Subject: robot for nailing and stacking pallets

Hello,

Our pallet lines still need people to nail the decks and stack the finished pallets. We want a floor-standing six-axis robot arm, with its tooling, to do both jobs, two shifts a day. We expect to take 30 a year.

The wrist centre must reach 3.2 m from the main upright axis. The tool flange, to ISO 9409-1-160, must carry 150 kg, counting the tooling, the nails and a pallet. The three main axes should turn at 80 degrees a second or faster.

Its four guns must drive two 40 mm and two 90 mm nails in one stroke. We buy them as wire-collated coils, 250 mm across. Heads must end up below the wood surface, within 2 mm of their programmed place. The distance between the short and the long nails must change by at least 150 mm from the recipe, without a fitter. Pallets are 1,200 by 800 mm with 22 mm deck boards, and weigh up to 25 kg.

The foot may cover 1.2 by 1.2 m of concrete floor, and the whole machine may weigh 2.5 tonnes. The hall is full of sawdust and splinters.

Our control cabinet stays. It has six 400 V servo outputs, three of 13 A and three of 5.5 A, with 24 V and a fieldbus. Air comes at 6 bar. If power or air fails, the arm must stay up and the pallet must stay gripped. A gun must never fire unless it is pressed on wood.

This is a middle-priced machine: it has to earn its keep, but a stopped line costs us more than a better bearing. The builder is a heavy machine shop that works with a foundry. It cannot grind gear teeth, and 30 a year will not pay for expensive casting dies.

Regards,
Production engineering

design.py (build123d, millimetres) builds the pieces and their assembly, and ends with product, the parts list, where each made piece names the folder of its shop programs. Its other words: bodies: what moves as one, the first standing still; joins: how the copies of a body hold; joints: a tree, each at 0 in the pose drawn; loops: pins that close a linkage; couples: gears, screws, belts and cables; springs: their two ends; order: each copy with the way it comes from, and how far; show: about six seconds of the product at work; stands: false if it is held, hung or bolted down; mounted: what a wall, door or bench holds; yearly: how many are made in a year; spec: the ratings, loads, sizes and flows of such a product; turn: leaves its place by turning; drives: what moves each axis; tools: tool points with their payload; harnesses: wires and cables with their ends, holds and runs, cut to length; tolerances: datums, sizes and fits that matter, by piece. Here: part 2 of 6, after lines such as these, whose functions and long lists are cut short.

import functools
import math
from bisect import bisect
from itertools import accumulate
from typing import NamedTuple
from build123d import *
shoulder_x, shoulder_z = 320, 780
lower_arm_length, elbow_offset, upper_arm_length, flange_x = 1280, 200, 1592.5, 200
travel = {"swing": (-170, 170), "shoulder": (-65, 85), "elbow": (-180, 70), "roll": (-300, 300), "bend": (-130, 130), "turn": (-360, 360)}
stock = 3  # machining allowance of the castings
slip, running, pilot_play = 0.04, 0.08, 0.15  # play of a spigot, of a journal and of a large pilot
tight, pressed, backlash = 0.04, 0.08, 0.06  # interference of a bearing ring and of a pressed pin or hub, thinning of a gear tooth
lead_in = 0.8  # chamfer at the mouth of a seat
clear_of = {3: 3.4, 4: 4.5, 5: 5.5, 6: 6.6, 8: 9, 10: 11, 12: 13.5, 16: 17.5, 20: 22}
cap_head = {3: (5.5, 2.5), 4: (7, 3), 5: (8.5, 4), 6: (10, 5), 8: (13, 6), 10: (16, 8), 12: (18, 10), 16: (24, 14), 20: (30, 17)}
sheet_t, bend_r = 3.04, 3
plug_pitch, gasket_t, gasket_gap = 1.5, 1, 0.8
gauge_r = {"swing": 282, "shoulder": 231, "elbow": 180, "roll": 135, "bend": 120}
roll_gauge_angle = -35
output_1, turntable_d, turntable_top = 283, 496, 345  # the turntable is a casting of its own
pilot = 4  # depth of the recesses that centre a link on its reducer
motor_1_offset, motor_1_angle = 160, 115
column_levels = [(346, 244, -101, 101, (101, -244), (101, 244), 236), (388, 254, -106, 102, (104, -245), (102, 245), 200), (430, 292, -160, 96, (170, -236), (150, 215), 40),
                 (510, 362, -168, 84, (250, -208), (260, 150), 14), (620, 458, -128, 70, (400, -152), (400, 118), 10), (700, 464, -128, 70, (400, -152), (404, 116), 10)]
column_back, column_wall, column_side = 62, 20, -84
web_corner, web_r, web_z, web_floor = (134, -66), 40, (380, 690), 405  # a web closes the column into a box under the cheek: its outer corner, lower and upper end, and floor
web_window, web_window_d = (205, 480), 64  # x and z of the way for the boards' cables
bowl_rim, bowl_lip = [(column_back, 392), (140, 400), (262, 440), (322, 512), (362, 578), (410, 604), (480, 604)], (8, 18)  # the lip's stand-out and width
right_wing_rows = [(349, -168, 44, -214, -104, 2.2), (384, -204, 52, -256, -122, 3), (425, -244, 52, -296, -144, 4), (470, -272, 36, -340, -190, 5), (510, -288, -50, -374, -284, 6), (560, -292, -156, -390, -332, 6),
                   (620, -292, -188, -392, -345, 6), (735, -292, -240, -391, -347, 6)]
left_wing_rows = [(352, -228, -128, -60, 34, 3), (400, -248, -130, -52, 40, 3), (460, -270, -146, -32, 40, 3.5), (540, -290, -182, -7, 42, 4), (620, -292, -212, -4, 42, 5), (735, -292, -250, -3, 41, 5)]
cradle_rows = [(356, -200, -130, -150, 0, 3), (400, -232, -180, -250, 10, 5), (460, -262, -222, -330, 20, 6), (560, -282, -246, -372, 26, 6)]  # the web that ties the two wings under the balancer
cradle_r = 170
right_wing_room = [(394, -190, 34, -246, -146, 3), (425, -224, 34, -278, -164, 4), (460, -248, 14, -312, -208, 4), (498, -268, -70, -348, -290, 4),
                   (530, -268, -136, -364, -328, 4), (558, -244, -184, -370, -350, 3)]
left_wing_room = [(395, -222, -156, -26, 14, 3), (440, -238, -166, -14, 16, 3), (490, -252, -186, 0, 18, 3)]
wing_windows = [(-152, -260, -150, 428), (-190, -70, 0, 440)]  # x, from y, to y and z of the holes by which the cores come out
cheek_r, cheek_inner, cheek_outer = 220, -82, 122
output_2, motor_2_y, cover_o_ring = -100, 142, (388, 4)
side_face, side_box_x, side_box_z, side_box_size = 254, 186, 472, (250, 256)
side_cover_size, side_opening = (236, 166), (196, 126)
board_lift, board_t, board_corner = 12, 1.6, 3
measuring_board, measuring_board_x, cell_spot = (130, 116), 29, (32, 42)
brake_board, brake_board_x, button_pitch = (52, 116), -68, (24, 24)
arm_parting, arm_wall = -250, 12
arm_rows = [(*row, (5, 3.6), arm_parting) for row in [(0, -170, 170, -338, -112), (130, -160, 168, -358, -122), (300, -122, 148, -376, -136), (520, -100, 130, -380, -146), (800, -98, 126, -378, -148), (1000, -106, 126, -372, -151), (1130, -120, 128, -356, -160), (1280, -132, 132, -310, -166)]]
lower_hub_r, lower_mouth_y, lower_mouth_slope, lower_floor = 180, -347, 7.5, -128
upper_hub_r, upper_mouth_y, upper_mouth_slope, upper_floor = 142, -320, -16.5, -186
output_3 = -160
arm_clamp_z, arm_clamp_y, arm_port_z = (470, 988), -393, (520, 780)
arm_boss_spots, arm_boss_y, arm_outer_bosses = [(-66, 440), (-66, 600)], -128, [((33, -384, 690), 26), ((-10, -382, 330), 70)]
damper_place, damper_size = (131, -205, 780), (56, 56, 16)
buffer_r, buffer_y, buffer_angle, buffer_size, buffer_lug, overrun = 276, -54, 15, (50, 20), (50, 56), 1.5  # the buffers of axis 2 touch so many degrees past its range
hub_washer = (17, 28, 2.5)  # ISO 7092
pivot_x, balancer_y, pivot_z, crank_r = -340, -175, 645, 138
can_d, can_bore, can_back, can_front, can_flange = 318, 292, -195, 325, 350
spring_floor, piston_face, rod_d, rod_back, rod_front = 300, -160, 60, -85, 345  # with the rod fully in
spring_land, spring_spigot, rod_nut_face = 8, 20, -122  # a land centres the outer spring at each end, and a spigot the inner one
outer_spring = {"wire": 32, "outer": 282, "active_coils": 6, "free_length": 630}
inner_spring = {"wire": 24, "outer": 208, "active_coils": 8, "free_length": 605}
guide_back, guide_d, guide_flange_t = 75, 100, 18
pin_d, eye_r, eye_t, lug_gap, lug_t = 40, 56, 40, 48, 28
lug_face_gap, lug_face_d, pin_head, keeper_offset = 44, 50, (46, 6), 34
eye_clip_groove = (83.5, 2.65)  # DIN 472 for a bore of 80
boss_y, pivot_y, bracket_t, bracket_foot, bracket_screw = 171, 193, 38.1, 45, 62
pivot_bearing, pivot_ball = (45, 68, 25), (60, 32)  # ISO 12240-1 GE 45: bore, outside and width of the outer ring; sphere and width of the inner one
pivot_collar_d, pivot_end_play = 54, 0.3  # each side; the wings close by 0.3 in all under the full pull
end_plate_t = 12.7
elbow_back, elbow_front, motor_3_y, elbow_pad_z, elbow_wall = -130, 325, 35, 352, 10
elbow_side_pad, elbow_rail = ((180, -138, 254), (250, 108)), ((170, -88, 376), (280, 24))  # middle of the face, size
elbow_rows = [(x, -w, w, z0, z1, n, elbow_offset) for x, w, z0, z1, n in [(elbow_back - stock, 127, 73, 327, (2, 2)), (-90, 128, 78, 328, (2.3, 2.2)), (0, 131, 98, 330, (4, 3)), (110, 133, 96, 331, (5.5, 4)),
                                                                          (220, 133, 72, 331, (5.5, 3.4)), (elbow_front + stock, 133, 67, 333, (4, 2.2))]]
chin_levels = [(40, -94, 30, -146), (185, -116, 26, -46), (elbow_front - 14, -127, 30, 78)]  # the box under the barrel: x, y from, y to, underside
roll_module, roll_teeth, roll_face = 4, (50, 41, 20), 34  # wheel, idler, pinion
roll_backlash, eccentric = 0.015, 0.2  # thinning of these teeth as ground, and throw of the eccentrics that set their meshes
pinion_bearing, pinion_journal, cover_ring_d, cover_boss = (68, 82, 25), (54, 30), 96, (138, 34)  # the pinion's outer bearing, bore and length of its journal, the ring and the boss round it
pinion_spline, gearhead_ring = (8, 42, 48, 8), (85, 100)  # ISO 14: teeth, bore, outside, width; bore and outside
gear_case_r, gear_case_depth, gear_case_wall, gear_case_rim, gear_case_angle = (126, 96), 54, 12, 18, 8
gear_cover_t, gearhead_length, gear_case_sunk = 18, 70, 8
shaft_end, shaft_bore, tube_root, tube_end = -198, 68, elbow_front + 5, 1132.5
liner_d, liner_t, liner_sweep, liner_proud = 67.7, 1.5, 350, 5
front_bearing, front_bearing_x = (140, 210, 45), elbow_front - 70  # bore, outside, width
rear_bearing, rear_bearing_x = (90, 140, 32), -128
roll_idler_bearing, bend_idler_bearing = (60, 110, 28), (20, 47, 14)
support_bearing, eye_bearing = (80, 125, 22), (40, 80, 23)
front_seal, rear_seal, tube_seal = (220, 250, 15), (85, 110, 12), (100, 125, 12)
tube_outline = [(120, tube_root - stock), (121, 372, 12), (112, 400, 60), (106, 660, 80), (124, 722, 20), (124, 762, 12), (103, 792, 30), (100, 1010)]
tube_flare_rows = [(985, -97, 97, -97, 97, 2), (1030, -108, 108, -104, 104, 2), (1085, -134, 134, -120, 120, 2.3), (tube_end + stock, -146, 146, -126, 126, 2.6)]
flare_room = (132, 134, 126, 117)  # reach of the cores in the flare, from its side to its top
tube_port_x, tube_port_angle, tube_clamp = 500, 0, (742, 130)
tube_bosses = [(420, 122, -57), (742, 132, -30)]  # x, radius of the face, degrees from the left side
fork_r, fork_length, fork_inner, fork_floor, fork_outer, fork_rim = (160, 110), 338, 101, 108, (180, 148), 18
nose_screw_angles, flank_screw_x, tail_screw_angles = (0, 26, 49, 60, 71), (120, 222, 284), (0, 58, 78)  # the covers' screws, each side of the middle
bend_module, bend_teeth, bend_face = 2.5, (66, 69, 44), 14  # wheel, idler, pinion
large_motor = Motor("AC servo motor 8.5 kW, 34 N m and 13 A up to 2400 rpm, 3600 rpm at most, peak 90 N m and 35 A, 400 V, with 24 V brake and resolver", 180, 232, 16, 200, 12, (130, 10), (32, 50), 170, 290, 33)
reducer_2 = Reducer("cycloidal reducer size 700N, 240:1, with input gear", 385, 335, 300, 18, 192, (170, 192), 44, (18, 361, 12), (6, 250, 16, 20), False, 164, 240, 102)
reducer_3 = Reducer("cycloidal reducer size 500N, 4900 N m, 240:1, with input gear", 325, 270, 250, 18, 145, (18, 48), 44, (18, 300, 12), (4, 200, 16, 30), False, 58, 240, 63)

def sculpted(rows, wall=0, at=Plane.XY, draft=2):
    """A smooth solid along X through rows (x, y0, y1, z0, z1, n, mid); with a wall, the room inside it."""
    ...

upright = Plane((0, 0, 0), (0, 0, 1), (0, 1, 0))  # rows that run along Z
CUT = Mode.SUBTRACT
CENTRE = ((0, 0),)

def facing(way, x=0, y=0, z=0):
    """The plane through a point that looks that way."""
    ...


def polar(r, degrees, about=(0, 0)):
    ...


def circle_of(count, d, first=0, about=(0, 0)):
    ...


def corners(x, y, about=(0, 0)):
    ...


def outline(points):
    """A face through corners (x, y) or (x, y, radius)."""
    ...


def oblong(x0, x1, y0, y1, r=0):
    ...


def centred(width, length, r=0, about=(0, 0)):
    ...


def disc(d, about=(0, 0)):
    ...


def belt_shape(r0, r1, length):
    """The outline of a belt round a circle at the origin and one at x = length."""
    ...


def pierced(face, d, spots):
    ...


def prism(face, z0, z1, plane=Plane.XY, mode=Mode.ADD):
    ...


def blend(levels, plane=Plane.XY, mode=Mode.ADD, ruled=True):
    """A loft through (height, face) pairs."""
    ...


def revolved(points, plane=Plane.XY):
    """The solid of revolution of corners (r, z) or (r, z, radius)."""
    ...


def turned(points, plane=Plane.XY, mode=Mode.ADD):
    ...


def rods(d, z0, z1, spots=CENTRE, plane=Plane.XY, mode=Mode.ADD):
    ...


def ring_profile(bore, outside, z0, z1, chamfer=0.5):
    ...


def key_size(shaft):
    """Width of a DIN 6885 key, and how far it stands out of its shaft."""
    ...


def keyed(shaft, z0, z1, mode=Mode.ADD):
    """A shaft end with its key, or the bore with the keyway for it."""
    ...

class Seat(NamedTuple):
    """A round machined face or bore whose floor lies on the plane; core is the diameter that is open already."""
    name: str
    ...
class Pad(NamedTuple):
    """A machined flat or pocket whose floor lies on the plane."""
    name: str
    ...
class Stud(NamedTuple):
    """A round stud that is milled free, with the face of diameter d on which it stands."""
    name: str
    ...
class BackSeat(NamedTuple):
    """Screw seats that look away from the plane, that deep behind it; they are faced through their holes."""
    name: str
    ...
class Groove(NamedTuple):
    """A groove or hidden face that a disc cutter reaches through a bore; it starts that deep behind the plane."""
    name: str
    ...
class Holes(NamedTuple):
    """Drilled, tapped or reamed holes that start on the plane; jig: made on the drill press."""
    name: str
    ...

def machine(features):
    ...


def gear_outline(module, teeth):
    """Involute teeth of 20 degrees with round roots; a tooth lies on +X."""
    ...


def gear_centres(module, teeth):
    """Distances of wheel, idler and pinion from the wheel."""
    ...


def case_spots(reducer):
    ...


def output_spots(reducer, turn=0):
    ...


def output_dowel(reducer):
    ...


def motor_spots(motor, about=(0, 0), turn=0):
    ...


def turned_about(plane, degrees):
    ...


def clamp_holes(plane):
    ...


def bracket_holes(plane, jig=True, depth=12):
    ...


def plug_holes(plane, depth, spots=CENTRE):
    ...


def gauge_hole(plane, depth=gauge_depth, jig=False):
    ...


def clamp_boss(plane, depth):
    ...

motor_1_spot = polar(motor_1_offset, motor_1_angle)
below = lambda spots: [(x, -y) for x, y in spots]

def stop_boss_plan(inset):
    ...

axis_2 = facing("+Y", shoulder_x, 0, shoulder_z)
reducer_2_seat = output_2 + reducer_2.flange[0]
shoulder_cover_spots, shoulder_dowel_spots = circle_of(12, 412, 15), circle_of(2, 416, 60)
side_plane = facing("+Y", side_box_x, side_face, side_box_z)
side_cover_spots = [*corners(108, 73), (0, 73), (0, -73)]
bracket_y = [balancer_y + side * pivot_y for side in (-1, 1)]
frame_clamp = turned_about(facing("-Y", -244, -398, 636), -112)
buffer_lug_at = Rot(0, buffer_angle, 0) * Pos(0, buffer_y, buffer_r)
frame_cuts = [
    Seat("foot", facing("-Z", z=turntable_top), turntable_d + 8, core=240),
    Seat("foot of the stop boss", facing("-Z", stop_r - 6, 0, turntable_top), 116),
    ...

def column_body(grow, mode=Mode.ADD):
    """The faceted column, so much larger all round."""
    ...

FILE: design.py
@functools.cache
def frame_casting():
    side, foot_r = facing("-Y"), turntable_d / 2 - 1  # the side's x and y are the frame's X and Z
    with BuildPart() as column:
        stand_out, width = bowl_lip
        column_body(stand_out)
        prism(outline([*bowl_rim, *[(x + 0.7 * width, z - 0.9 * width) for x, z in bowl_rim[::-1]]]), -column_side, 300, side, Mode.INTERSECT)
        column_body(0)
        column_body(-1.2 * column_wall, CUT)
        prism(oblong(-300, column_back, 300, 800), -300, 300, side, CUT)
        prism(outline([(0, bowl_rim[0][1]), *bowl_rim, (bowl_rim[-1][0], 800), (0, 800)]), -column_side, 300, side, CUT)
        prism(oblong(330, column_levels[-2][1] - 10, bowl_rim[-1][1] + 8, column_levels[-1][0]), -column_side - column_wall, -column_side, side)
    with BuildPart() as boss:  # the stop boss runs up into the front facet
        blend([(turntable_top - stock, stop_boss_plan(2)), (470, stop_boss_plan(4))])
        column_body(-column_wall / 2, CUT)
    with BuildPart() as web:
        (x, y), r = web_corner, web_window_d / 2
        prism(oblong(x, 600, y, 400, web_r), *web_z)
        prism(oblong(x + column_wall, 600, y + column_wall, 400, web_r - column_wall), web_floor, web_z[1], mode=CUT)
        column_body(-column_wall / 2, Mode.INTERSECT)
        turned([(0, -1), (r + 5, -1), (r, 4, 5), (r, column_wall - 4, 5), (r + 5, column_wall + 1), (0, column_wall + 1)], facing("+Y", web_window[0], y, web_window[1]), CUT)
    with BuildPart() as cradle:
        add(sculpted(cradle_rows, at=upright))
        rods(2 * cradle_r, 0, 300, plane=facing("+X", pivot_x, balancer_y, pivot_z), mode=CUT)
    with BuildPart() as casting:
        turned([(125, turntable_top - stock), (foot_r, turntable_top - stock), (foot_r, 385, 12), (125, 385, 8)])
        add(boss.part)
        add(column.part)
        add(web.part)
        prism(centred(86, 60, 8, (0, -cheek_r + 8)), cheek_inner + 4, -36, axis_2)  # calibration lug
        prism(centred(*side_box_size, 22, (0, -38)), -150, -2, side_plane)
        prism(outline([(10, 392, 10), (100, 392), (100, 630), (66, 630)]), -side_face + 3, -side_face + 15, side)
        prism(outline([(300, 470), (368, 545), (368, 625), (300, 625)]), -150, -100, side)
        prism(centred(*side_cover_size, 12), -3, stock, side_plane)
        rods(2 * cheek_r + 12, cheek_outer - 2, 300, plane=axis_2, mode=CUT)
        turned([(0, cheek_inner), (cheek_r - 4, cheek_inner, 12), (cheek_r, 40), (cheek_r - 1, cheek_outer + stock), (0, cheek_outer + stock)], axis_2)
        add([sculpted(rows, at=upright) for rows in (right_wing_rows, left_wing_rows)])
        add(cradle.part)
        add([sculpted(rows, at=upright) for rows in (right_wing_room, left_wing_room)], mode=CUT)
        for x, y0, y1, z in wing_windows:
            rods(30, y0, y1, plane=facing("+Y", x, 0, z), mode=CUT)
        for y in bracket_y:
            prism(centred(40, 160, 8), -34, stock, facing("-X", pivot_x + bracket_foot, y, pivot_z))
        prism(centred(140, 46, 20), -24, 0, frame_clamp)
        for s, limit in zip((-1, 1), travel["shoulder"]):  # the noses that the lower arm's buffers strike
            nose_at = Pos(shoulder_x, 0, shoulder_z) * Rot(0, limit + s * overrun, 0) * buffer_lug_at * Pos(s * (buffer_lug[0] / 2 + buffer_size[1]))
            prism(outline([(0, -72), (0, 28, 3), (s * 30, 28, 14), (s * 105, -134)]), -26, 26, Plane(nose_at * side.location))
        # Rooms for the reducer, the boards and motor 1
        r, seat = reducer_2.body / 2, reducer_2_seat
        turned([(0, -90), (r + 3, -90), (r + 3, -66), (cheek_r - 18, -62, 10), (cheek_r - 16, seat - 36, 10), (r + 2, seat - 32), (r + 2, seat - 11), (r - stock, seat - 11),
                (r - stock, seat + stock), (reducer_2.outside / 2 - 2, seat + stock), (reducer_2.outside / 2 - 2, 130), (0, 130)], axis_2, CUT)
        prism(centred(*side_opening, 12), -92, 10, side_plane, CUT)
        prism(outline([(-112, -40), (10, -40), (-30, -82, 20), (-82, -150, 10), (-112, -150, 10)]), -118, -14, side_plane, CUT)
        prism(centred(170, 110, 16, (-6, 0)), -190, -80, side_plane, CUT)
        prism(centred(190, 190, 20), turntable_top - 10, 388, turned_about(facing("+Z", *motor_1_spot), motor_1_angle), CUT)
    return casting.part


def make_frame():
    with BuildPart() as frame:
        add(frame_casting())
        machine(frame_cuts)
    return frame.part


shoulder_cover_t = motor_2_y - cheek_outer
shoulder_plugs = plug_holes(facing("+Z", z=shoulder_cover_t - 6), shoulder_cover_t - 2, circle_of(2, 292, 90))
shoulder_cover_cuts = [
    Seat("joint face", facing("-Z"), 2 * cheek_r + 2, core=366),
    Holes("dowels", facing("-Z"), below(shoulder_dowel_spots), 8, shoulder_cover_t + 14, "ream", jig=True),
    Seat("motor face", facing("+Z", z=shoulder_cover_t), 246, core=120),
    Seat("motor pilot", facing("+Z", z=-0.5), large_motor.spigot[0], shoulder_cover_t + 0.5, 120, True),
    Seat("counterbores", facing("+Z", z=shoulder_cover_t), 15, 14, spots=shoulder_cover_spots),
    Holes("cover screws", facing("+Z", z=shoulder_cover_t), shoulder_cover_spots, clear_of[8], shoulder_cover_t + 0.3, jig=True),
    Seat("plug seats", shoulder_plugs.plane, 32, 1, spots=shoulder_plugs.spots),
    Holes("motor screws", facing("+Z", z=shoulder_cover_t), motor_spots(large_motor), 12, shoulder_cover_t + 4, "tap", jig=True), shoulder_plugs]


@functools.cache
def shoulder_cover_casting():
    t = shoulder_cover_t
    with BuildPart() as casting:
        turned([(61, 0), (184, 0), (186, -stock), (cheek_r - 1, -stock), (cheek_r - 3, t + 13, 8), (180, t + 13, 6), (170, t - 5, 6), (122, t - 5), (120, t + stock), (62, t + stock)])
    return casting.part


def make_shoulder_cover():
    with BuildPart() as cover:
        add(shoulder_cover_casting())
        machine(shoulder_cover_cuts)
    return cover.part


board_spots = lambda size, x=0: corners(size[0] / 2 - 5, size[1] / 2 - 5, (x, 0)) + [(x + s * (size[0] / 2 - 5), 0) for s in (-1, 1)]
button_spots = [(i * button_pitch[0], (j - 0.5) * button_pitch[1]) for j in (-1, 0, 1) for i in (-0.5, 0.5)]


def side_cover_flat():
    flat = pierced(centred(*side_cover_size, 10), clear_of[6], side_cover_spots)
    return pierced(flat, 10, [(brake_board_x + x, -y) for x, y in button_spots])


guard_size, guard_middle = (56, 100), (brake_board_x, button_pitch[1] / 2)
guard_spots = [(0, -42), (0, 42)]
side_cover_cuts = [Holes("guard screws", facing("+Z", *guard_middle, sheet_t), guard_spots, 4, sheet_t + 2, "tap", jig=True),
                   Holes("standoffs", facing("+Z", z=sheet_t), board_spots(measuring_board, measuring_board_x) + board_spots(brake_board, brake_board_x), 4.2, sheet_t + 1, jig=True)]


def make_side_cover():
    with BuildPart() as cover:
        prism(side_cover_flat(), 0, sheet_t)
        machine(side_cover_cuts)
    return cover.part


def side_gasket_flat():
    return pierced(centred(*side_cover_size, 10).cut(centred(*side_opening, 12)).face(), clear_of[6], side_cover_spots)


def button_guard_flat():
    return pierced(centred(*guard_size, 8), clear_of[4], guard_spots)


def guard_gasket_flat():
    return button_guard_flat().cut(centred(40, 66, 4)).face()


def make_button_guard():
    """It seals the brake buttons in, and has to be unscrewed before one can be pressed."""
    with BuildPart() as guard:
        prism(button_guard_flat(), 0, sheet_t)
    return guard.part


cell_holder_spots = [(cell_spot[0] + x, cell_spot[1]) for x in (-8.5, 8.5)]


def make_board(size, more_holes=()):
    with BuildPart() as board:
        prism(pierced(centred(*size, board_corner), 3.2, [*board_spots(size), *more_holes]), 0, board_t)
    return board.part


# ---- Lower arm

crank_angle = math.degrees(math.atan2(pivot_z - shoulder_z, pivot_x - shoulder_x))
crank_spot = polar(crank_r, crank_angle)  # the balancer's pin: in line with its pivots when the arm is upright
lower_screw_spots = [spot for spot in output_spots(reducer_2) if math.dist(spot, crank_spot) > 64]
crank_plane, crank_depth = facing("+Y", crank_spot[0], output_2, crank_spot[1]), output_2 - balancer_y
lug_top = lug_gap / 2 + lug_t + pin_head[1] + 0.5  # the pin's head is sunk, and a washer beside it keeps it in
keeper_plane = Plane(facing("-Y", y=balancer_y - lug_top).location * Pos(*polar(crank_r - keeper_offset, crank_angle)))
arm_clamps = [facing("-Y", 8, arm_clamp_y, z) for z in arm_clamp_z]
arm_brackets = [turned_about(facing("-Y", 36, lower_floor, 70), 180), turned_about(facing("-Y", 22, upper_floor, lower_arm_length - 40), 180)]
arm_gauges = [facing("+Y", 0, output_2 + pilot, gauge_r["shoulder"]), facing("+Y", 0, output_3 + 14, lower_arm_length - gauge_r["elbow"])]
damper_plane = facing("+X", *damper_place)
buffer_planes = [Plane(buffer_lug_at * facing(way, s * buffer_lug[0] / 2).location) for way, s in (("+X", 1), ("-X", -1))]
lower_arm_cuts = [
    Seat("shoulder face", facing("+Y", y=output_2 + pilot), 2 * lower_hub_r + 44, core=180),
    Seat("shoulder pilot", facing("+Y", y=output_2), reducer_2.output, pilot, 180, True),
    Seat("elbow face", facing("+Y", 0, output_3 + pilot, lower_arm_length), 2 * upper_hub_r + 4, core=130),
    Seat("elbow pilot", facing("+Y", 0, output_3, lower_arm_length), reducer_3.output, pilot, 130, True),
    Seat("balancer pin bore", facing("+Y", crank_spot[0], balancer_y - lug_gap / 2 - lug_t - 1, crank_spot[1]), pin_d, output_2 + pilot - balancer_y + lug_gap / 2 + lug_t + 1, 34, True),
    *[Groove("lug face", crank_plane, lug_face_d + 4, crank_depth + start, 4, pin_d) for start in (-lug_face_gap / 2, lug_face_gap / 2 - 4)],
    Seat("seat of the keeper", keeper_plane, 36, 2),
    Holes("keeper screw", keeper_plane, CENTRE, 8, 20, "tap", jig=True),
    Holes("shoulder screws", facing("+Y", y=output_2), below(lower_screw_spots), clear_of[16], output_2 - lower_floor + 1),
    Holes("elbow screws", facing("+Y", 0, output_3, lower_arm_length), output_spots(reducer_3), clear_of[16], output_3 - upper_floor + 1),
    Holes("shoulder dowel", facing("+Y", y=output_2), output_dowel(reducer_2), 12, 15, "ream"),
    Holes("elbow dowel", facing("+Y", 0, output_3, lower_arm_length), output_dowel(reducer_3), 12, 15, "ream"),
    BackSeat("shoulder screw seats", facing("+Y", y=output_2), below(lower_screw_spots), hub_washer[1] + 1, output_2 - lower_floor - hub_washer[2], clear_of[16], hub_washer[2]),
    BackSeat("elbow screw seats", facing("+Y", 0, output_3, lower_arm_length), output_spots(reducer_3), hub_washer[1] + 1, output_3 - upper_floor - hub_washer[2], clear_of[16], hub_washer[2]),
    *map(gauge_hole, arm_gauges),
    Holes("buffer thread", buffer_planes[0], CENTRE, 10, buffer_lug[0] + 3, "tap", jig=True),
    Holes("equipment threads", facing("+Y", y=arm_boss_y), below(arm_boss_spots), 8, 14, "tap", jig=True),
    Holes("outer equipment thread", facing("-Y", *arm_outer_bosses[0][0]), CENTRE, 8, 20, "tap", jig=True),
    Holes("damper screw", damper_plane, CENTRE, 8, 22, "tap", jig=True),
    *map(clamp_holes, arm_clamps), *map(bracket_holes, arm_brackets)]
arm_hubs = [(0, lower_hub_r, output_2, lower_floor, lower_mouth_y, lower_mouth_slope), (lower_arm_length, upper_hub_r, output_3, upper_floor, upper_mouth_y, upper_mouth_slope)]


@functools.cache
def lower_arm_skin():
    with BuildPart() as skin:
        add(sculpted(arm_rows, at=upright))
        for z, r, output, _, mouth, slope in arm_hubs:
            face = output + pilot + stock
            hub = revolved([(0, output - 2), (r - 80, output - 2), (r - 78, face), (r - 5, face), (r, arm_parting), (r - 5, -400), (0, -400)], turned_about(facing("+Y", z=z), 90 if z == 0 else -90))
            add(hub.split(Plane((0, mouth, z), (1, 0, 0), (0, *polar(1, slope)))))
        turned([(0, output_2 + pilot + stock), (45, output_2 + pilot + stock), (49, arm_parting), (26, arm_parting - 24), (0, arm_parting - 24)], facing("+Y", crank_spot[0], 0, crank_spot[1]))
        for plane in arm_clamps:
            clamp_boss(plane, 30)
        for spot in below(arm_boss_spots):
            blend([(-50, disc(34, spot)), (0, disc(28, spot))], facing("+Y", y=arm_boss_y))
        for plane, depth in zip(arm_gauges, (46, 20)):
            blend([(-depth, disc(32)), (0, disc(24))], plane)
        for place, d in arm_outer_bosses:
            blend([(-14, disc(d + 14)), (0, disc(d))], facing("-Y", *place))
        blend([(-34, centred(70, 70, 10)), (0, centred(60, 60, 6))], damper_plane)
        blend([(-106, centred(90, 84, 14)), (-26, centred(*buffer_lug, 3)), (buffer_size[0] / 2, centred(*buffer_lug, 3))], Plane(buffer_lug_at * facing("+Y").location))
    return skin.part


@functools.cache
def lower_arm_room():
    side, lug = facing("-Y"), -balancer_y
    with BuildPart() as room:
        add(sculpted([(60, *arm_rows[1][1:]), *arm_rows[2:-1], (1230, -122, 122, -322, -180, *arm_rows[0][5:])], arm_wall, upright))
        prism(oblong(-40, 180, 150, 325, 30), 100, 162, side, CUT)  # the wall is thicker behind the buffer lug
        for z, r, _, floor, _, _ in arm_hubs:
            rods(2 * r + 8, 60, -floor + 1, [(0, z)], side, CUT)
            turned([(0, -floor), (r - 18, -floor, 6), (r - 14, 440), (0, 440)], turned_about(facing("-Y", z=z), -90 if z == 0 else 90))
        rods(88, 100, lug + lug_top + 2, [crank_spot], side, CUT)
        swept = [polar(r, crank_angle + a, crank_spot) for r, a in ((230, -92), (74, -125), (74, 180), (74, 135), (230, 110), (230, 10))]
        prism(outline([(*p, 30) for p in swept]), lug - lug_gap / 2, lug + lug_gap / 2, side)
        rod_way = [polar(r, crank_angle + a, crank_spot) for r, a in ((228, -91), (96, -104), (90, -50), (90, 5), (90, 62), (96, 120), (228, 109), (228, 10))]
        prism(outline([(*p, 8) for p in rod_way]), lug - rod_d / 2 - 3, lug + rod_d / 2 + 3, side)
        for z0, z1 in ((-rod_d / 2, stock - lug_face_gap / 2), (lug_face_gap / 2 - stock, rod_d / 2)):
            rods(lug_face_d, lug + z0, lug + z1, [crank_spot], side, CUT)
        rods(35, 70, lug + lug_top, [crank_spot], side)
        rods(pin_head[0] + 4, lug + lug_gap / 2 + lug_t, lug + lug_top + 8, [crank_spot], side)
        for z in arm_port_z:
            prism(centred(56, 92, 27, (0, z)), 110, 180, side)
    return room.part


def make_lower_arm():
    with BuildPart() as arm:
        add(lower_arm_skin())
        add(lower_arm_room(), mode=CUT)
        machine(lower_arm_cuts)
    return arm.part


def make_damper():
    width, length, height = damper_size
    with BuildPart() as damper:
        blend([(0, centred(width, length, 5)), (height - 2, centred(width - 1, length - 1, 4.5)), (height, centred(width - 5, length - 5, 2.5))])
        turned([(0, 0), (4.85, 0), (4.85, 8), (7.5, 8), (7.8, height), (0, height)], mode=CUT)
    return damper.part


# ---- Balancer

eye_in = math.hypot(shoulder_x - pivot_x, shoulder_z - pivot_z) - crank_r
end_plate_spots, guide_spots, rear_cap_spots = circle_of(8, 322, 22.5), circle_of(6, 128, 30), circle_of(4, 164, 45)
land_r, spigot_r = (spring["outer"] / 2 - spring["wire"] - 1.5 for spring in (outer_spring, inner_spring))
collar_y, trunnion_end = pivot_y - pivot_ball[1] / 2 - pivot_end_play, pivot_y + pivot_ball[1] / 2 + 1
can_cuts = [
    Seat("back face", facing("-Z", z=can_back), can_flange + 6, core=can_bore - 6),
    Holes("end plate screws", facing("-Z", z=can_back), end_plate_spots, 10, 20, "tap"),
    Seat("front face", facing("+Z", z=can_front), 170, core=90),
    Seat("guide tube bore", facing("+Z", z=spring_floor - spring_spigot - 1), guide_d, can_front - spring_floor + spring_spigot + 1, 90, True),
    Holes("guide tube screws", facing("+Z", z=can_front), guide_spots, 8, 16, "tap"),
    *[cut for way, s in (("+Y", 1), ("-Y", -1)) for cut in (Seat("trunnion end", facing(way, y=s * trunnion_end), 60),
                                                            Stud("trunnion", facing(way, y=s * collar_y), 80, trunnion_end - collar_y, pivot_bearing[0] - slip),
                                                            Stud("collar", facing(way, y=s * boss_y), 96, collar_y - boss_y, pivot_collar_d))]]


@functools.cache
def can_skin():
    trunnion, collar, end = pivot_bearing[0] / 2 + stock, pivot_collar_d / 2 + stock, trunnion_end + stock
    with BuildPart() as skin:
        turned([(0, can_back - stock), (can_flange / 2, can_back - stock), (can_flange / 2, can_back + 42, 8), (can_d / 2, can_back + 56, 8), (can_d / 2, can_front - 9, 30), (82, can_front - 5), (80, can_front + stock), (0, can_front + stock)])
        for way in ("+Y", "-Y"):
            turned([(0, 140), (52, 140), (43, boss_y + stock), (collar + 1, boss_y + stock), (collar, collar_y + stock), (trunnion + 1, collar_y + stock), (trunnion, end), (0, end)], facing(way))
    return skin.part


def spring_seats(floor, s):
    """The steps that centre the two springs, from outside inward; they rise toward s."""
    return [(land_r, floor), (land_r - 1, floor + s * spring_land), (spigot_r, floor + s * spring_land), (spigot_r - 1, floor + s * spring_spigot)]


def can_room():
    return revolved([(0, can_back - 60), (can_bore / 2, can_back - 60), (can_bore / 2, spring_floor, 9), *spring_seats(spring_floor, -1),
                     (guide_d / 2 - stock, spring_floor - spring_spigot), (guide_d / 2 - stock, can_front + 60), (0, can_front + 60)])


def make_balancer_housing():
    with BuildPart() as housing:
        add(can_skin())
        add(can_room(), mode=CUT)
        machine(can_cuts)
    return housing.part


def end_plate_flat():
    return pierced(outline([(*p, 60) for p in circle_of(8, 360, 22.5)]), 110, CENTRE)


end_plate_cuts = [Holes("screw holes", facing("+Z", z=end_plate_t), end_plate_spots, clear_of[10], end_plate_t + 1, jig=True),
                  Holes("cap screws", facing("+Z", z=end_plate_t), rear_cap_spots, 6, end_plate_t + 2, "tap", jig=True)]


def make_balancer_end_plate():
    with BuildPart() as plate:
        prism(end_plate_flat(), 0, end_plate_t)
        machine(end_plate_cuts)
    return plate.part


rear_cap_profile = [(50, 0), (92, 0), (92, 4), (91, 5), (72, 5), (40, 22), (0, 22), (0, 14), (34, 14)]
rear_cap_cuts = [Holes("screw holes", facing("+Z", z=5), rear_cap_spots, clear_of[6], 6, jig=True)]


def make_balancer_cap():
    with BuildPart() as cap:
        turned(rear_cap_profile)
        machine(rear_cap_cuts)
    return cap.part


piston_profile = [(12.25, rod_nut_face), (32, rod_nut_face), (32, piston_face - 22), (138, piston_face - 22), (140, piston_face - 20), (140, piston_face), *spring_seats(piston_face, 1),
                  (52, piston_face + spring_spigot), (44, rod_back), (12.25, rod_back)]
rod_profile = [(0, rod_nut_face - 26), (10.5, rod_nut_face - 26), (12, rod_nut_face - 24.5), (12, rod_back), (rod_d / 2 - 1, rod_back), ((rod_d - running) / 2, rod_back + 2),
               ((rod_d - running) / 2, rod_front - 2), (rod_d / 2 - 1, rod_front), (0, rod_front)]
rod_thread = Holes("thread for the eye", facing("+Z", z=rod_front), CENTRE, 24, 40, "tap")
guide_front = can_front + guide_flange_t
bush_size = (rod_d, 68, 40)
guide_profile = [(34, guide_back), (38, guide_back), (42, guide_back + 20), (42, spring_floor - 30), ((guide_d - slip) / 2, spring_floor - 10), ((guide_d - slip) / 2, can_front), (76, can_front),
                 (76, guide_front - 1), (75, guide_front), (34, guide_front), (34, guide_front - 40), (32, guide_front - 40), (32, guide_back + 40), (34, guide_back + 40)]
guide_cuts = [Holes("screw holes", facing("+Z", z=guide_front), guide_spots, clear_of[8], guide_flange_t + 1, jig=True)]


def make_balancer_piston():
    with BuildPart() as piston:
        turned(piston_profile)
    return piston.part


def make_balancer_rod():
    with BuildPart() as rod:
        turned(rod_profile)
        machine([rod_thread])
    return rod.part


def make_guide_tube():
    with BuildPart() as tube:
        turned(guide_profile)
        machine(guide_cuts)
    return tube.part


eye_shank = eye_in - rod_front
eye_profile = [(0, -eye_shank - 34), (10.5, -eye_shank - 34), (12, -eye_shank - 32.5), (12, -eye_shank - 6), (9.8, -eye_shank - 6), (9.8, -eye_shank), (29, -eye_shank), (29, -62), (eye_r, -24), (eye_r, 24), (26, eye_r), (0, eye_r)]
eye_cuts = [Pad("first cheek", facing("+Y", 0, eye_t / 2, -18), 130, 164, eye_r - eye_t / 2), Pad("second cheek", facing("-Y", 0, -eye_t / 2, -18), 130, 164, eye_r - eye_t / 2),
            Seat("bore", facing("-Y", y=eye_t / 2 + 0.5), eye_bearing[1] - 8, eye_t + 0.5),
            Seat("bearing seat", facing("-Y", y=eye_bearing[2] / 2), eye_bearing[1] - tight, (eye_t + eye_bearing[2]) / 2, eye_bearing[1] - 8, True),
            Groove("circlip groove", facing("-Y", y=-eye_t / 2), eye_clip_groove[0], (eye_t - eye_bearing[2]) / 2 - eye_clip_groove[1], eye_clip_groove[1], eye_bearing[1] - tight)]
eye_spacer_profile = ring_profile(pin_d + 0.2, lug_face_d - 1, 0, (lug_face_gap - eye_bearing[2] - running) / 2, lead_in)


def make_rod_eye():
    with BuildPart() as eye:
        turned(eye_profile)
        machine(eye_cuts)
    return eye.part


def make_eye_spacer():
    """One on each side centres the bearing's inner ring between the lugs, and backs it while the pin is pressed through."""
    with BuildPart() as spacer:
        turned(eye_spacer_profile)
    return spacer.part


def pin_profile(d, length, head_d, head_t, bore=0):
    """A headed pin that hangs down from z = 0; a bore is counterbored for its screw."""
    hole = [(cap_head[bore][0] / 2 + 1, head_t), (cap_head[bore][0] / 2 + 1, head_t - bore), (clear_of[bore] / 2, head_t - bore), (clear_of[bore] / 2, -length)] if bore else [(0, head_t), (0, -length)]
    return [(d / 2 - 1, -length), (d / 2, 2 - length), (d / 2, 0), (head_d / 2, 0), (head_d / 2, head_t - 0.5), (head_d / 2 - 0.5, head_t), *hole]


crank_pin_profile = [(0, -120), (pin_d / 2 - 1, -120), ((pin_d + tight / 2) / 2, -118), ((pin_d + tight / 2) / 2, -lug_t - 2), ((pin_d + pressed) / 2, -lug_t), ((pin_d + pressed) / 2, 0), *pin_profile(pin_d, 0, *pin_head)[3:-1]]
puller_thread = Holes("thread for the puller", facing("+Z", z=pin_head[1]), CENTRE, 16, 25, "tap")


def make_crank_pin():
    with BuildPart() as pin:
        turned(crank_pin_profile)
        machine([puller_thread])
    return pin.part


pivot_bracket_cuts = [Seat("bore", facing("+Z", z=-0.5), pivot_ball[0], bracket_t + 0.5),
                      Seat("bearing seat", facing("+Z", z=(bracket_t - pivot_bearing[2]) / 2), pivot_bearing[1] - tight / 2, (bracket_t + pivot_bearing[2]) / 2, pivot_ball[0], True),
                      Holes("screw holes", facing("+X", bracket_foot, 0, bracket_t / 2), [(s * bracket_screw, 0) for s in (-1, 1)], clear_of[16], 27)]


def pivot_bracket_flat():
    ear = bracket_screw + 18
    return outline([(bracket_foot, -ear), (bracket_foot, ear), (bracket_foot - 26, ear, 4), (bracket_foot - 26, 44, 5), (-44, 44, 43), (-44, -44, 43), (bracket_foot - 26, -44, 5), (bracket_foot - 26, -ear, 4)])


def make_pivot_bracket():
    with BuildPart() as bracket:
        prism(pivot_bracket_flat(), 0, bracket_t)
        machine(pivot_bracket_cuts)
    return bracket.part


def make_spring(spring, length):
    with BuildPart() as coil:
        rods(spring["outer"], 0, length)
        rods(spring["outer"] - 2 * spring["wire"], 0, length, mode=CUT)
    return coil.part


# ---- Elbow housing and the drive of axis 4

axis_4 = facing("+X", z=elbow_offset)
reducer_3_seat = output_3 + reducer_3.flange[1]
gear_case_plane = turned_about(facing("-X", elbow_back, 0, elbow_offset), -gear_case_angle)
roll_centres = gear_centres(roll_module, roll_teeth)
rim_r = [r - gear_case_rim / 2 for r in gear_case_r]
case_foot_spots = circle_of(10, 178)
case_dowel_spots, case_screw_spots = case_foot_spots[::5], case_foot_spots[1:5] + case_foot_spots[6:]  # under the wheel
gear_cover_spots = [*(polar(rim_r[1], a, (roll_centres[2], 0)) for a in (-80, 0, 80)), (150, 102.7), (150, -102.7), *(polar(rim_r[0], a) for a in (100, 152, 208, 260))]
gear_dowel_spots = [polar(rim_r[0], 125), *(polar(rim_r[1], a, (roll_centres[2], 0)) for a in (-40, 40))]  # the last two carry the load of the pinion's outer bearing
gearhead_spots = [polar(61, a) for a in range(-126, 127, 42)]
elbow_clamp, elbow_bracket = facing("+Z", 24, 20, elbow_pad_z), facing("+Z", -62, 20, elbow_pad_z)
elbow_plugs = [plug_holes(plane, 18) for plane in (facing("-X", -151, -36), facing("-Z", 0, -36, -151))]
elbow_cuts = [
    Seat("reducer face", facing("-Y", y=reducer_3_seat), 336, 22, 260),
    Seat("reducer pilot", facing("-Y", y=reducer_3_seat + 21), reducer_3.body, 21, 260, True),
    Holes("reducer screws", facing("-Y", y=reducer_3_seat), case_spots(reducer_3), 12, 23, "tap"),
    gauge_hole(facing("-Y", 0, reducer_3_seat + 2, -gauge_r["elbow"]), 26),
    Seat("motor face", facing("+Y", y=motor_3_y), large_motor.corner + 4, core=120),
    Seat("motor pilot", facing("+Y", y=motor_3_y - 12), large_motor.spigot[0], 12, 120, True),
    Holes("motor screws", facing("+Y", y=motor_3_y), motor_spots(large_motor), 12, 22, "tap"),
    Seat("front face", axis_4.offset(elbow_front), 294, core=240),
    gauge_hole(facing("+X", elbow_front, *polar(gauge_r["roll"], roll_gauge_angle, (0, elbow_offset)))),
    Seat("seal seat", axis_4.offset(elbow_front - front_seal[2]), front_seal[1], front_seal[2], 224, True),
    Seat("bearing face", axis_4.offset(front_bearing_x + front_bearing[2] - 1), 226, core=200),
    Seat("front bearing seat", axis_4.offset(front_bearing_x), front_bearing[1] - tight, front_bearing[2] - 1, 190, True),
    Seat("back face", gear_case_plane, 258, core=130),
    Seat("gear case seat", gear_case_plane.offset(-gear_case_sunk), 220, gear_case_sunk, 130),
    Seat("rear bearing seat", gear_case_plane.offset(elbow_back - rear_bearing_x - rear_bearing[2]), rear_bearing[1] - tight, rear_bearing_x + rear_bearing[2] - elbow_back - gear_case_sunk, 122, True),
    Holes("gear case screws", gear_case_plane.offset(-gear_case_sunk), case_screw_spots, 10, 21.5, "tap"),
    Holes("gear case dowels", gear_case_plane.offset(-gear_case_sunk), case_dowel_spots, 12, 17, "ream"),
    Holes("equipment threads", facing("+Z", *elbow_rail[0]), [(-100, 0), (100, 0)], 12, 20, "tap", jig=True),
    clamp_holes(elbow_clamp), bracket_holes(elbow_bracket), *elbow_plugs]


def roll_gauge_lug():
    return Rot(0, 0, roll_gauge_angle) * oblong(112, gauge_r["roll"] + 9, -12, 12, 8)

@functools.cache
def elbow_casting():
    axis_3, side = turned_about(facing("+Y"), 90), facing("-Y")
    drum = [(0, reducer_3_seat - stock), (166, reducer_3_seat - stock), (166, -78, 6), (151, -68, 6), (149, 22, 20), (117, motor_3_y + stock), (0, motor_3_y + stock)]
    chin = lambda wall: [(x - wall, oblong(y0 + wall, y1 - wall, low + wall, elbow_offset, 22 - wall)) for x, y0, y1, low in chin_levels]
    pad = lambda inset: oblong(inset - 106, 100 - inset, inset - 14, 54 - inset, 12)
    with BuildPart() as room:
        add(sculpted([(-84, *elbow_rows[1][1:]), *elbow_rows[2:-2], elbow_rows[-2], (elbow_front - 26, *elbow_rows[-1][1:5], (4.2, 2.4), elbow_offset)], elbow_wall))
        blend(chin(elbow_wall), facing("+X"))
        rods(254, front_bearing_x - 16, elbow_front, plane=axis_4, mode=CUT)
        prism(centred(400, 800), elbow_front - 30, elbow_front, facing("+X"), CUT)
        blend([(300, oblong(-78, 86, 0, 40, 12)), (elbow_pad_z - 20, oblong(-76, 84, 2, 38, 12))])
        turned([(0, -140), (180, -140), (180, -92), (153, -66), (152, 30), (152, 140), (0, 140)], axis_3, CUT)
        rear, front, seal_x = rear_bearing_x + rear_bearing[2] - stock, front_bearing_x + stock, elbow_front - front_seal[2] + stock
        turned([(0, -150), (67, -150), (67, rear), (62, rear), (62, -82), (50, -72), (50, front - 68), (96, front - 22), (96, front), (102, front), (102, seal_x - 11), (113, seal_x - 11), (113, seal_x),
                (122, seal_x), (122, elbow_front + 15), (0, elbow_front + 15)], axis_4)
    with BuildPart() as casting:
        add(sculpted(elbow_rows))
        blend(chin(0), facing("+X"))
        turned([(0, motor_3_y + 1), (124, motor_3_y + 1), (138, 140), (0, 140)], axis_3, CUT)
        turned(drum, axis_3)
        rods(64, 14, 36, [(56, -150)], side)
        prism(oblong(-13, 13, -gauge_r["elbow"] - 12, -150, 10), -reducer_3_seat - 26, -reducer_3_seat - 2, side)
        prism(roll_gauge_lug(), elbow_front - 26, elbow_front + stock, axis_4)
        blend([(300, pad(0)), (elbow_pad_z, pad(6))])
        for way, (middle, (width, length)), depth in (("-Y", elbow_side_pad, 28), ("+Z", elbow_rail, 66)):
            blend([(-depth, centred(width + 4, length + 4, 10)), (0, centred(width, length, 8))], facing(way, *middle))
        add(room.part, mode=CUT)
        r = reducer_3.body / 2
        turned([(0, -140), (r - stock, -140), (r - stock, reducer_3_seat + 20), (r + 2, reducer_3_seat + 20), (r + 2, output_3 + reducer_3.length + 26, 14), (62, 11), (62, 50), (0, 50)], axis_3, CUT)
    return casting.part


def make_elbow_housing():
    with BuildPart() as housing:
        add(elbow_casting())
        machine(elbow_cuts)
    return housing.part


roll_gear_z = gear_case_depth - 4 - roll_face
gear_case_shape = lambda inset: belt_shape(gear_case_r[0] - inset, gear_case_r[1] - inset, roll_centres[2])
gear_case_middle = (roll_centres[2] + gear_case_r[1] - gear_case_r[0]) / 2
idler_lift, idler_spigot = (roll_face - roll_idler_bearing[2]) / 2, (50, 38)
idler_boss_z, gearhead_holes = roll_gear_z + idler_lift, [(x + roll_centres[2], y) for x, y in gearhead_spots]
idler_floor = idler_boss_z - idler_spigot[1] - 1
gear_case_cuts = [
    Seat("face on the elbow housing", facing("-Z", z=-gear_case_sunk), 220, core=130),
    Seat("gearhead face", facing("-Z", roll_centres[2]), 150, core=80),
    Holes("foot dowels", facing("-Z", z=-gear_case_sunk), case_dowel_spots, 12, 15, "ream"),
    Pad("rim", facing("+Z", gear_case_middle, 0, gear_case_depth), 536, 262),
    Seat("bearing pilot", facing("+Z", z=-gear_case_sunk - 0.5), rear_bearing[1] + pilot_play, gear_case_wall + gear_case_sunk + 0.5, 130, True),
    Seat("seat of the eccentric ring", facing("+Z", roll_centres[2], eccentric, -0.5), gearhead_ring[1], gear_case_wall + 0.5, 80, True),
    Seat("idler boss", facing("+Z", roll_centres[1], 0, idler_boss_z), 84),
    Seat("idler pin bore", facing("+Z", roll_centres[1], eccentric, idler_floor), idler_spigot[0], idler_boss_z - idler_floor, fit=True),
    Seat("foot screw seats", facing("+Z", z=gear_case_wall - 9), 17.5, 9, spots=case_screw_spots),
    Seat("gearhead screw seats", facing("+Z", z=gear_case_wall - 1), 17.5, 1, spots=gearhead_holes),
    Holes("idler screw", facing("+Z", roll_centres[1], 0, idler_floor), CENTRE, 16, 27, "tap"),
    Holes("foot screws", facing("+Z", z=gear_case_wall - 9), case_screw_spots, clear_of[10], gear_case_wall),
    Holes("gearhead screws", facing("+Z", z=gear_case_wall - 1), gearhead_holes, clear_of[10], gear_case_wall),
    Holes("cover screws", facing("+Z", z=gear_case_depth), gear_cover_spots, 8, 18, "tap"),
    Holes("dowels", facing("+Z", z=gear_case_depth), gear_dowel_spots, 8, 11, "ream", jig=True)]


@functools.cache
def gear_case_casting():
    with BuildPart() as casting:
        blend([(1, gear_case_shape(-1)), (gear_case_depth + stock, gear_case_shape(0.5))])
        blend([(gear_case_wall, gear_case_shape(gear_case_rim + 1)), (gear_case_depth + 5, gear_case_shape(gear_case_rim - 1))], mode=CUT)
        for x, r, hole, low in ((0, 107, 67, -gear_case_sunk - stock), (roll_centres[2], 72, 42, -stock)):
            turned([(0, low), (r - 1, low), (r, 1), (0, 1)], facing("+Z", x))
            turned([(0, low - 2), (hole, low - 2), (hole - 0.5, 1), (hole, 20), (0, 20)], facing("+Z", x), CUT)
        turned([(0, idler_floor - 41), (24, idler_floor - 41, 8), (40, idler_floor - 4), (44, 1), (39, gear_case_wall + 1), (38, idler_boss_z + stock), (0, idler_boss_z + stock)], facing("+Z", roll_centres[1]))
    return casting.part


def make_gear_case():
    with BuildPart() as case:
        add(gear_case_casting())
        machine(gear_case_cuts)
    return case.part


cover_clamp, cover_bracket = turned_about(facing("+Z", roll_centres[2], 0, cover_boss[1]), 120), turned_about(facing("+Z", 135, -45, gear_cover_t), 225)
gear_cover_plugs = plug_holes(facing("+Z", z=gear_cover_t), gear_cover_t + 4, [(205, -62), (205, 62)])
gear_cover_cuts = [
    Pad("joint face", facing("-Z", gear_case_middle), 536, 262),
    Seat("seat of the bearing ring", facing("-Z", roll_centres[2], eccentric, pinion_bearing[2]), cover_ring_d, pinion_bearing[2], 70, True),
    Seat("seal seat", facing("-Z", z=rear_seal[2]), rear_seal[1], rear_seal[2], 94, True),
    Holes("dowels", facing("-Z"), below(gear_dowel_spots), 8, 11, "ream", jig=True),
    Seat("counterbores", facing("+Z", z=10), 15, 8, spots=gear_cover_spots + gear_dowel_spots),
    Holes("screw holes", facing("+Z", z=10), gear_cover_spots, clear_of[8], 10.3),
    clamp_holes(cover_clamp), bracket_holes(cover_bracket), gear_cover_plugs]


@functools.cache
def gear_cover_casting():
    with BuildPart() as casting:
        blend([(-stock, gear_case_shape(0)), (11, gear_case_shape(0.6)), (gear_cover_t, gear_case_shape(10))])
        turned([(0, -5), (48, -5), (50, 20), (0, 20)], mode=CUT)
        pinion, (d, top), seat, floor = facing("+Z", roll_centres[2]), cover_boss, cover_ring_d / 2 - stock, pinion_bearing[2] - stock
        turned([(0, 12), (d / 2 + 3, 12), (d / 2, top, 3), (0, top)], pinion)
        turned([(0, -5), (seat + 1, -5), (seat, floor), (38, floor), (37, floor + 5), (0, floor + 5)], pinion, CUT)
    return casting.part


def make_gear_cover():
    with BuildPart() as cover:
        add(gear_cover_casting())
        machine(gear_cover_cuts)
    return cover.part


def gear_gasket_flat():
    return pierced(gear_case_shape(0).cut(gear_case_shape(gear_case_rim - 0.5)).face(), clear_of[8], gear_cover_spots + gear_dowel_spots)


def make_gasket(flat):
    with BuildPart() as gasket:
        prism(flat, 0, gasket_t)
    return gasket.part


def make_gear(module, teeth, face, bore, hub=None, shoulder=0):
    """A spur gear on a keyed bore, or, with a shoulder, on a bearing; the hub (diameter, length) stands below it."""
    with BuildPart() as gear:
        prism(gear_outline(module, teeth), 0, face)
        if hub:
            rods(hub[0], -hub[1], 0)
        if shoulder:
            rods(bore - 6, -20, face, mode=CUT)
            rods(bore, face - shoulder, face, mode=CUT)
        else:
            keyed(bore, -20, face, CUT)
    return gear.part


# These gears go out to a gear grinder after hardening, who grinds the flanks to ISO 1328 grade 4 from the ground bore
roll_seat_d, lock_nut_thread, lock_nut_width = 86, rear_bearing[0], 16
gears = {"Roll wheel": (roll_module, roll_teeth[0], roll_face, roll_seat_d),
         "Roll idler": (roll_module, roll_teeth[1], roll_face, roll_idler_bearing[1] - tight / 2, None, roll_face - idler_lift),
         "Roll pinion": (roll_module, roll_teeth[2], roll_face, pinion_spline[1]),
         "Bend wheel": (bend_module, bend_teeth[0], bend_face, 24),
         "Bend idler": (bend_module, bend_teeth[1], bend_face, bend_idler_bearing[1] - tight / 2, (64, 2), bend_face),
         "Bend pinion": (bend_module, bend_teeth[2], bend_face, 24, (42, 20))}
puller_holes = Holes("threads for the puller", facing("+Z", z=roll_face), circle_of(2, 140, 90), 12, 20, "tap", jig=True)
roll_pin_head = 6
spanner_holes = lambda z, circle: Holes("holes for the pin spanner", facing("+Z", z=z), circle_of(2, circle, 90), 4, 4, jig=True)
roll_pin_holes = spanner_holes(roll_pin_head, 48)
bend_pin_profile = pin_profile(bend_idler_bearing[0] - 0.01, 28, 26, 3, 8)
journal_end = roll_face + pinion_journal[1]
pinion_journal_profile = [(pinion_bearing[0] / 2, roll_face), (pinion_bearing[0] / 2, journal_end - 2), (pinion_bearing[0] / 2 - 1, journal_end), (pinion_journal[0] / 2, journal_end), (pinion_journal[0] / 2, roll_face)]


def spline_outline(grow=0, top=0.1):
    """Corners of the straight-sided spline."""
    count, bore, outside, width = pinion_spline
    root, tip, half = math.sqrt(bore ** 2 - width ** 2) / 2 - 0.5, outside / 2 + top, (width + grow) / 2
    return [polar(y, a + 90, polar(x, a)) for a in range(0, 360, 360 // count) for x, y in ((root, -half), (tip, -half), (tip, half), (root, half))]


def make_roll_pinion():
    with BuildPart() as gear:
        prism(gear_outline(roll_module, roll_teeth[2]), 0, roll_face)
        turned(pinion_journal_profile)
        rods(pinion_spline[1], 0, roll_face, mode=CUT)
        prism(outline(spline_outline()), 0, roll_face, mode=CUT)
    return gear.part


lightening_holes = Holes("lightening holes", facing("+Z", z=bend_face), circle_of(10, 112, 18), 25, bend_face + 1, jig=True)


def make_light_gear(name):
    with BuildPart() as gear:
        add(make_gear(*gears[name]))
        machine([lightening_holes])
    return gear.part


def make_roll_wheel():
    with BuildPart() as gear:
        add(make_gear(*gears["Roll wheel"]))
        machine([puller_holes])
    return gear.part


def roll_pin_profile(spigot):
    """The idler's pin, with a spigot of that diameter on its axis."""
    width, end = roll_idler_bearing[2], -roll_idler_bearing[2] - idler_spigot[1]
    return [(spigot / 2 - 1.5, end), (spigot / 2, end + 2), (spigot / 2, 0.2 - width), *pin_profile(roll_idler_bearing[0] + tight / 2, width - 0.2, 76, roll_pin_head, 16)[:-1], (clear_of[16] / 2, end)]


def off_centre(d, z0, z1):
    """Takes off what lies outside an eccentric of that diameter."""
    prism(pierced(disc(d + 4), d, [(0, eccentric)]), z0, z1, mode=CUT)


eccentric_stock = 2 * eccentric + 0.1
eccentric_rings = {"Eccentric ring": (*gearhead_ring, gear_case_wall), "Cover ring": (pinion_bearing[1] - tight / 2, cover_ring_d, pinion_bearing[2])}  # bore, outside, length


def make_roll_idler_pin():
    """It is turned until the idler runs close in the wheel, and its screw then clamps it."""
    with BuildPart() as pin:
        turned(roll_pin_profile(idler_spigot[0] + eccentric_stock))
        off_centre(idler_spigot[0] - slip / 2, -roll_idler_bearing[2] - idler_spigot[1], -roll_idler_bearing[2] - 0.3)
        machine([roll_pin_holes])
    return pin.part


def eccentric_ring_blank(bore, outside, length):
    """Its turned profile and its holes."""
    return ring_profile(bore, outside + eccentric_stock, 0, length, 1), spanner_holes(length, math.ceil((bore + outside) / 2))


def make_eccentric_ring(bore, outside, length):
    """The gearhead's ring is turned until the pinion runs close in the idler, before the gearhead's screws are tightened. The cover's ring is set to the same angle, and so comes in line."""
    points, holes = eccentric_ring_blank(bore, outside, length)
    with BuildPart() as ring:
        turned(points)
        off_centre(outside - slip, 0, length)
        machine([holes])
    return ring.part


def make_idler_pin(points):
    with BuildPart() as pin:
        turned(points)
    return pin.part


shaft_flange_x, wheel_x = front_bearing_x + front_bearing[2], elbow_back - roll_gear_z
tube_screw_spots, wrist_screw_spots = circle_of(12, 186, 15), circle_of(12, 226, 15)
rear_journal, front_journal = (rear_bearing[0] + tight) / 2, (front_bearing[0] + tight) / 2
wrist_dowel_spots = [(-128, 0), (128, 0)]
roll_shaft_profile = [(shaft_bore / 2 + 2, shaft_end), (rear_seal[0] / 2 - 1.5, shaft_end), (rear_seal[0] / 2, shaft_end + 3), (rear_seal[0] / 2, wheel_x - roll_face - 2), ((roll_seat_d + pressed) / 2, wheel_x - roll_face),
                      ((roll_seat_d + pressed) / 2, wheel_x), (lock_nut_thread / 2 - 1, wheel_x), (lock_nut_thread / 2, wheel_x + 1), (lock_nut_thread / 2, rear_bearing_x + 6), (rear_journal, rear_bearing_x + 7),
                      (rear_journal, front_bearing_x - 55), (69, front_bearing_x - 7), (front_journal, front_bearing_x - 3), (front_journal, shaft_flange_x), (80, shaft_flange_x), (80, shaft_flange_x + 15),
                      (109, shaft_flange_x + 15), (110, shaft_flange_x + 17), (110, tube_root), (65 - pilot_play / 2, tube_root), (65 - pilot_play / 2, tube_root + 3), (64, tube_root + 4),
                      (shaft_bore / 2 + 2, tube_root + 4), (shaft_bore / 2, tube_root + 2), (shaft_bore / 2, shaft_end + 2)]
shaft_key_plane, shaft_key_length = facing("+X", roll_seat_d / 2 - 5, 0, wheel_x - roll_face / 2), 32
roll_shaft_cuts = [Pad("keyway", shaft_key_plane, key_size(roll_seat_d)[0], shaft_key_length, 5),
                   Holes("screw holes", facing("+Z", z=tube_root), tube_screw_spots, clear_of[12], 16, jig=True)]


def make_roll_shaft():
    with BuildPart() as shaft:
        turned(roll_shaft_profile)
        machine(roll_shaft_cuts)
    return shaft.part


liner_span = (shaft_end - liner_proud, tube_root + 4 + liner_proud)


def make_roll_liner():
    """A slit sleeve that springs out against the cast bore, and keeps the cables and the conduit off it and its edges."""
    with BuildPart() as liner:
        revolve(Plane.XZ * oblong(liner_d / 2 - liner_t, liner_d / 2, *liner_span), Axis.Z, liner_sweep)
    return liner.part


tube_clamp_plane = turned_about(facing("+Z", tube_clamp[0], 0, tube_clamp[1]), 90)
tube_boss_planes = [Plane((x, *polar(r, a)), (1, 0, 0), (0, *polar(1, a))) for x, r, a in tube_bosses]
wrist_screw_seats = BackSeat("wrist screw seats", facing("+X", tube_end), wrist_screw_spots, 20, 25, clear_of[12])
tube_cuts = [
    Seat("root face", facing("-X", tube_root), 294, core=120),
    gauge_hole(facing("-X", tube_root, *polar(gauge_r["roll"], roll_gauge_angle)), 26),
    Seat("shaft pilot", facing("-X", tube_root + 5), 130, 5, 120, True),
    Holes("shaft screws", facing("-X", tube_root), tube_screw_spots, 12, 23, "tap"),
    Seat("wrist face", facing("+X", tube_end), 310, core=150),
    Holes("wrist screws", facing("+X", tube_end), wrist_screw_spots, clear_of[12], 29), wrist_screw_seats,
    Holes("dowels", facing("+X", tube_end), wrist_dowel_spots, 12, 16, "ream"),
    *[Holes("equipment thread", plane, CENTRE, 8, 10, "tap", jig=True) for plane in tube_boss_planes],
    clamp_holes(tube_clamp_plane)]


@functools.cache
def tube_casting():
    axis = turned_about(facing("+X"), -90)
    with BuildPart() as casting:
        turned([(0, tube_outline[0][1]), *tube_outline, (0, tube_outline[-1][1])], axis)
        add(sculpted(tube_flare_rows))
        clamp_boss(tube_clamp_plane, 36)
        prism(roll_gauge_lug(), tube_root - stock, tube_root + 24, facing("+X"))
        for plane in tube_boss_planes:
            blend([(-16, disc(38)), (0, disc(30))], plane)
        for x, y in wrist_screw_spots:
            prism(oblong(102, 170, -11, 11, 10.5), 1000, tube_end - wrist_screw_seats.depth - wrist_screw_seats.height, turned_about(facing("+X"), math.degrees(math.atan2(y, x))), CUT)
        turned([(0, tube_root - 10), (62, tube_root - 10), (62, tube_root + 14), (78, tube_root + 16), (82, tube_root + 33), (111, tube_root + 34, 6), (104, 398), (98, 665, 60), (117, 742, 40), (95, 792, 40),
                (92, 1020, 40), (96, 1108, 2), (92, 1112), (92, 1140), (0, 1140)], axis, CUT)
        for a in range(0, 360, 30):  # the flare is cored out between its screw pockets
            reach = flare_room[min(a % 180, -a % 180) // 30]
            blend([(x, outline([(80, -4), (r, -half, 4), (r, half, 4), (80, 4)])) for x, r, half in ((1030, 96, 6), (1085, reach - 9, 10), (1104, reach - 4, 11))], turned_about(facing("+X"), a), CUT)
        prism(centred(150, 72, 35), -140, 140, Plane((tube_port_x, 0, 0), (1, 0, 0), (0, *polar(1, tube_port_angle))), CUT)
    return casting.part


def make_upper_arm_tube():
    with BuildPart() as tube:
        add(tube_casting())
        machine(tube_cuts)
    return tube.part


# ---- Wrist

bend_centres = gear_centres(bend_module, bend_teeth)
left_side, right_side = Plane((0, 0, 0), (-1, 0, 0), (0, 1, 0)), Plane((0, 0, 0), (-1, 0, 0), (0, -1, 0))  # their x runs back from axis 5
fork_shape = lambda inset, shorter=0: belt_shape(fork_r[0] - inset, fork_r[1] - inset, fork_length - shorter)
fork_middle, screw_inset = (fork_length + fork_r[1] - fork_r[0]) / 2, 11
fork_face = (fork_length + sum(fork_r) + 3, 2 * fork_r[0] + 6)
fork_sides = list(zip((left_side, right_side), fork_outer))
both_ways = lambda angles: sorted({s * a for a in angles for s in (-1, 1)})
flank_slope = math.asin((fork_r[0] - fork_r[1]) / fork_length)
wrist_cover_spots = [*(polar(fork_r[0] - screw_inset, 180 + a) for a in both_ways(nose_screw_angles)),
                     *((x, s * ((fork_r[0] - screw_inset) / math.cos(flank_slope) - x * math.tan(flank_slope))) for x in flank_screw_x for s in (-1, 1)),
                     *(polar(fork_r[1] - screw_inset, a, (fork_length, 0)) for a in both_ways(tail_screw_angles))]
wrist_bracket = turned_about(facing("-Y", -102, -fork_floor, 42), 90)
support_y = fork_inner + 3
wrist_plugs = [plug_holes(Plane(Rot(0, -s * math.degrees(flank_slope), 0) * facing(way, -150, 146, s * (fork_r[0] + 0.6)).location), 23) for way, s in (("+Z", 1), ("-Z", -1))]
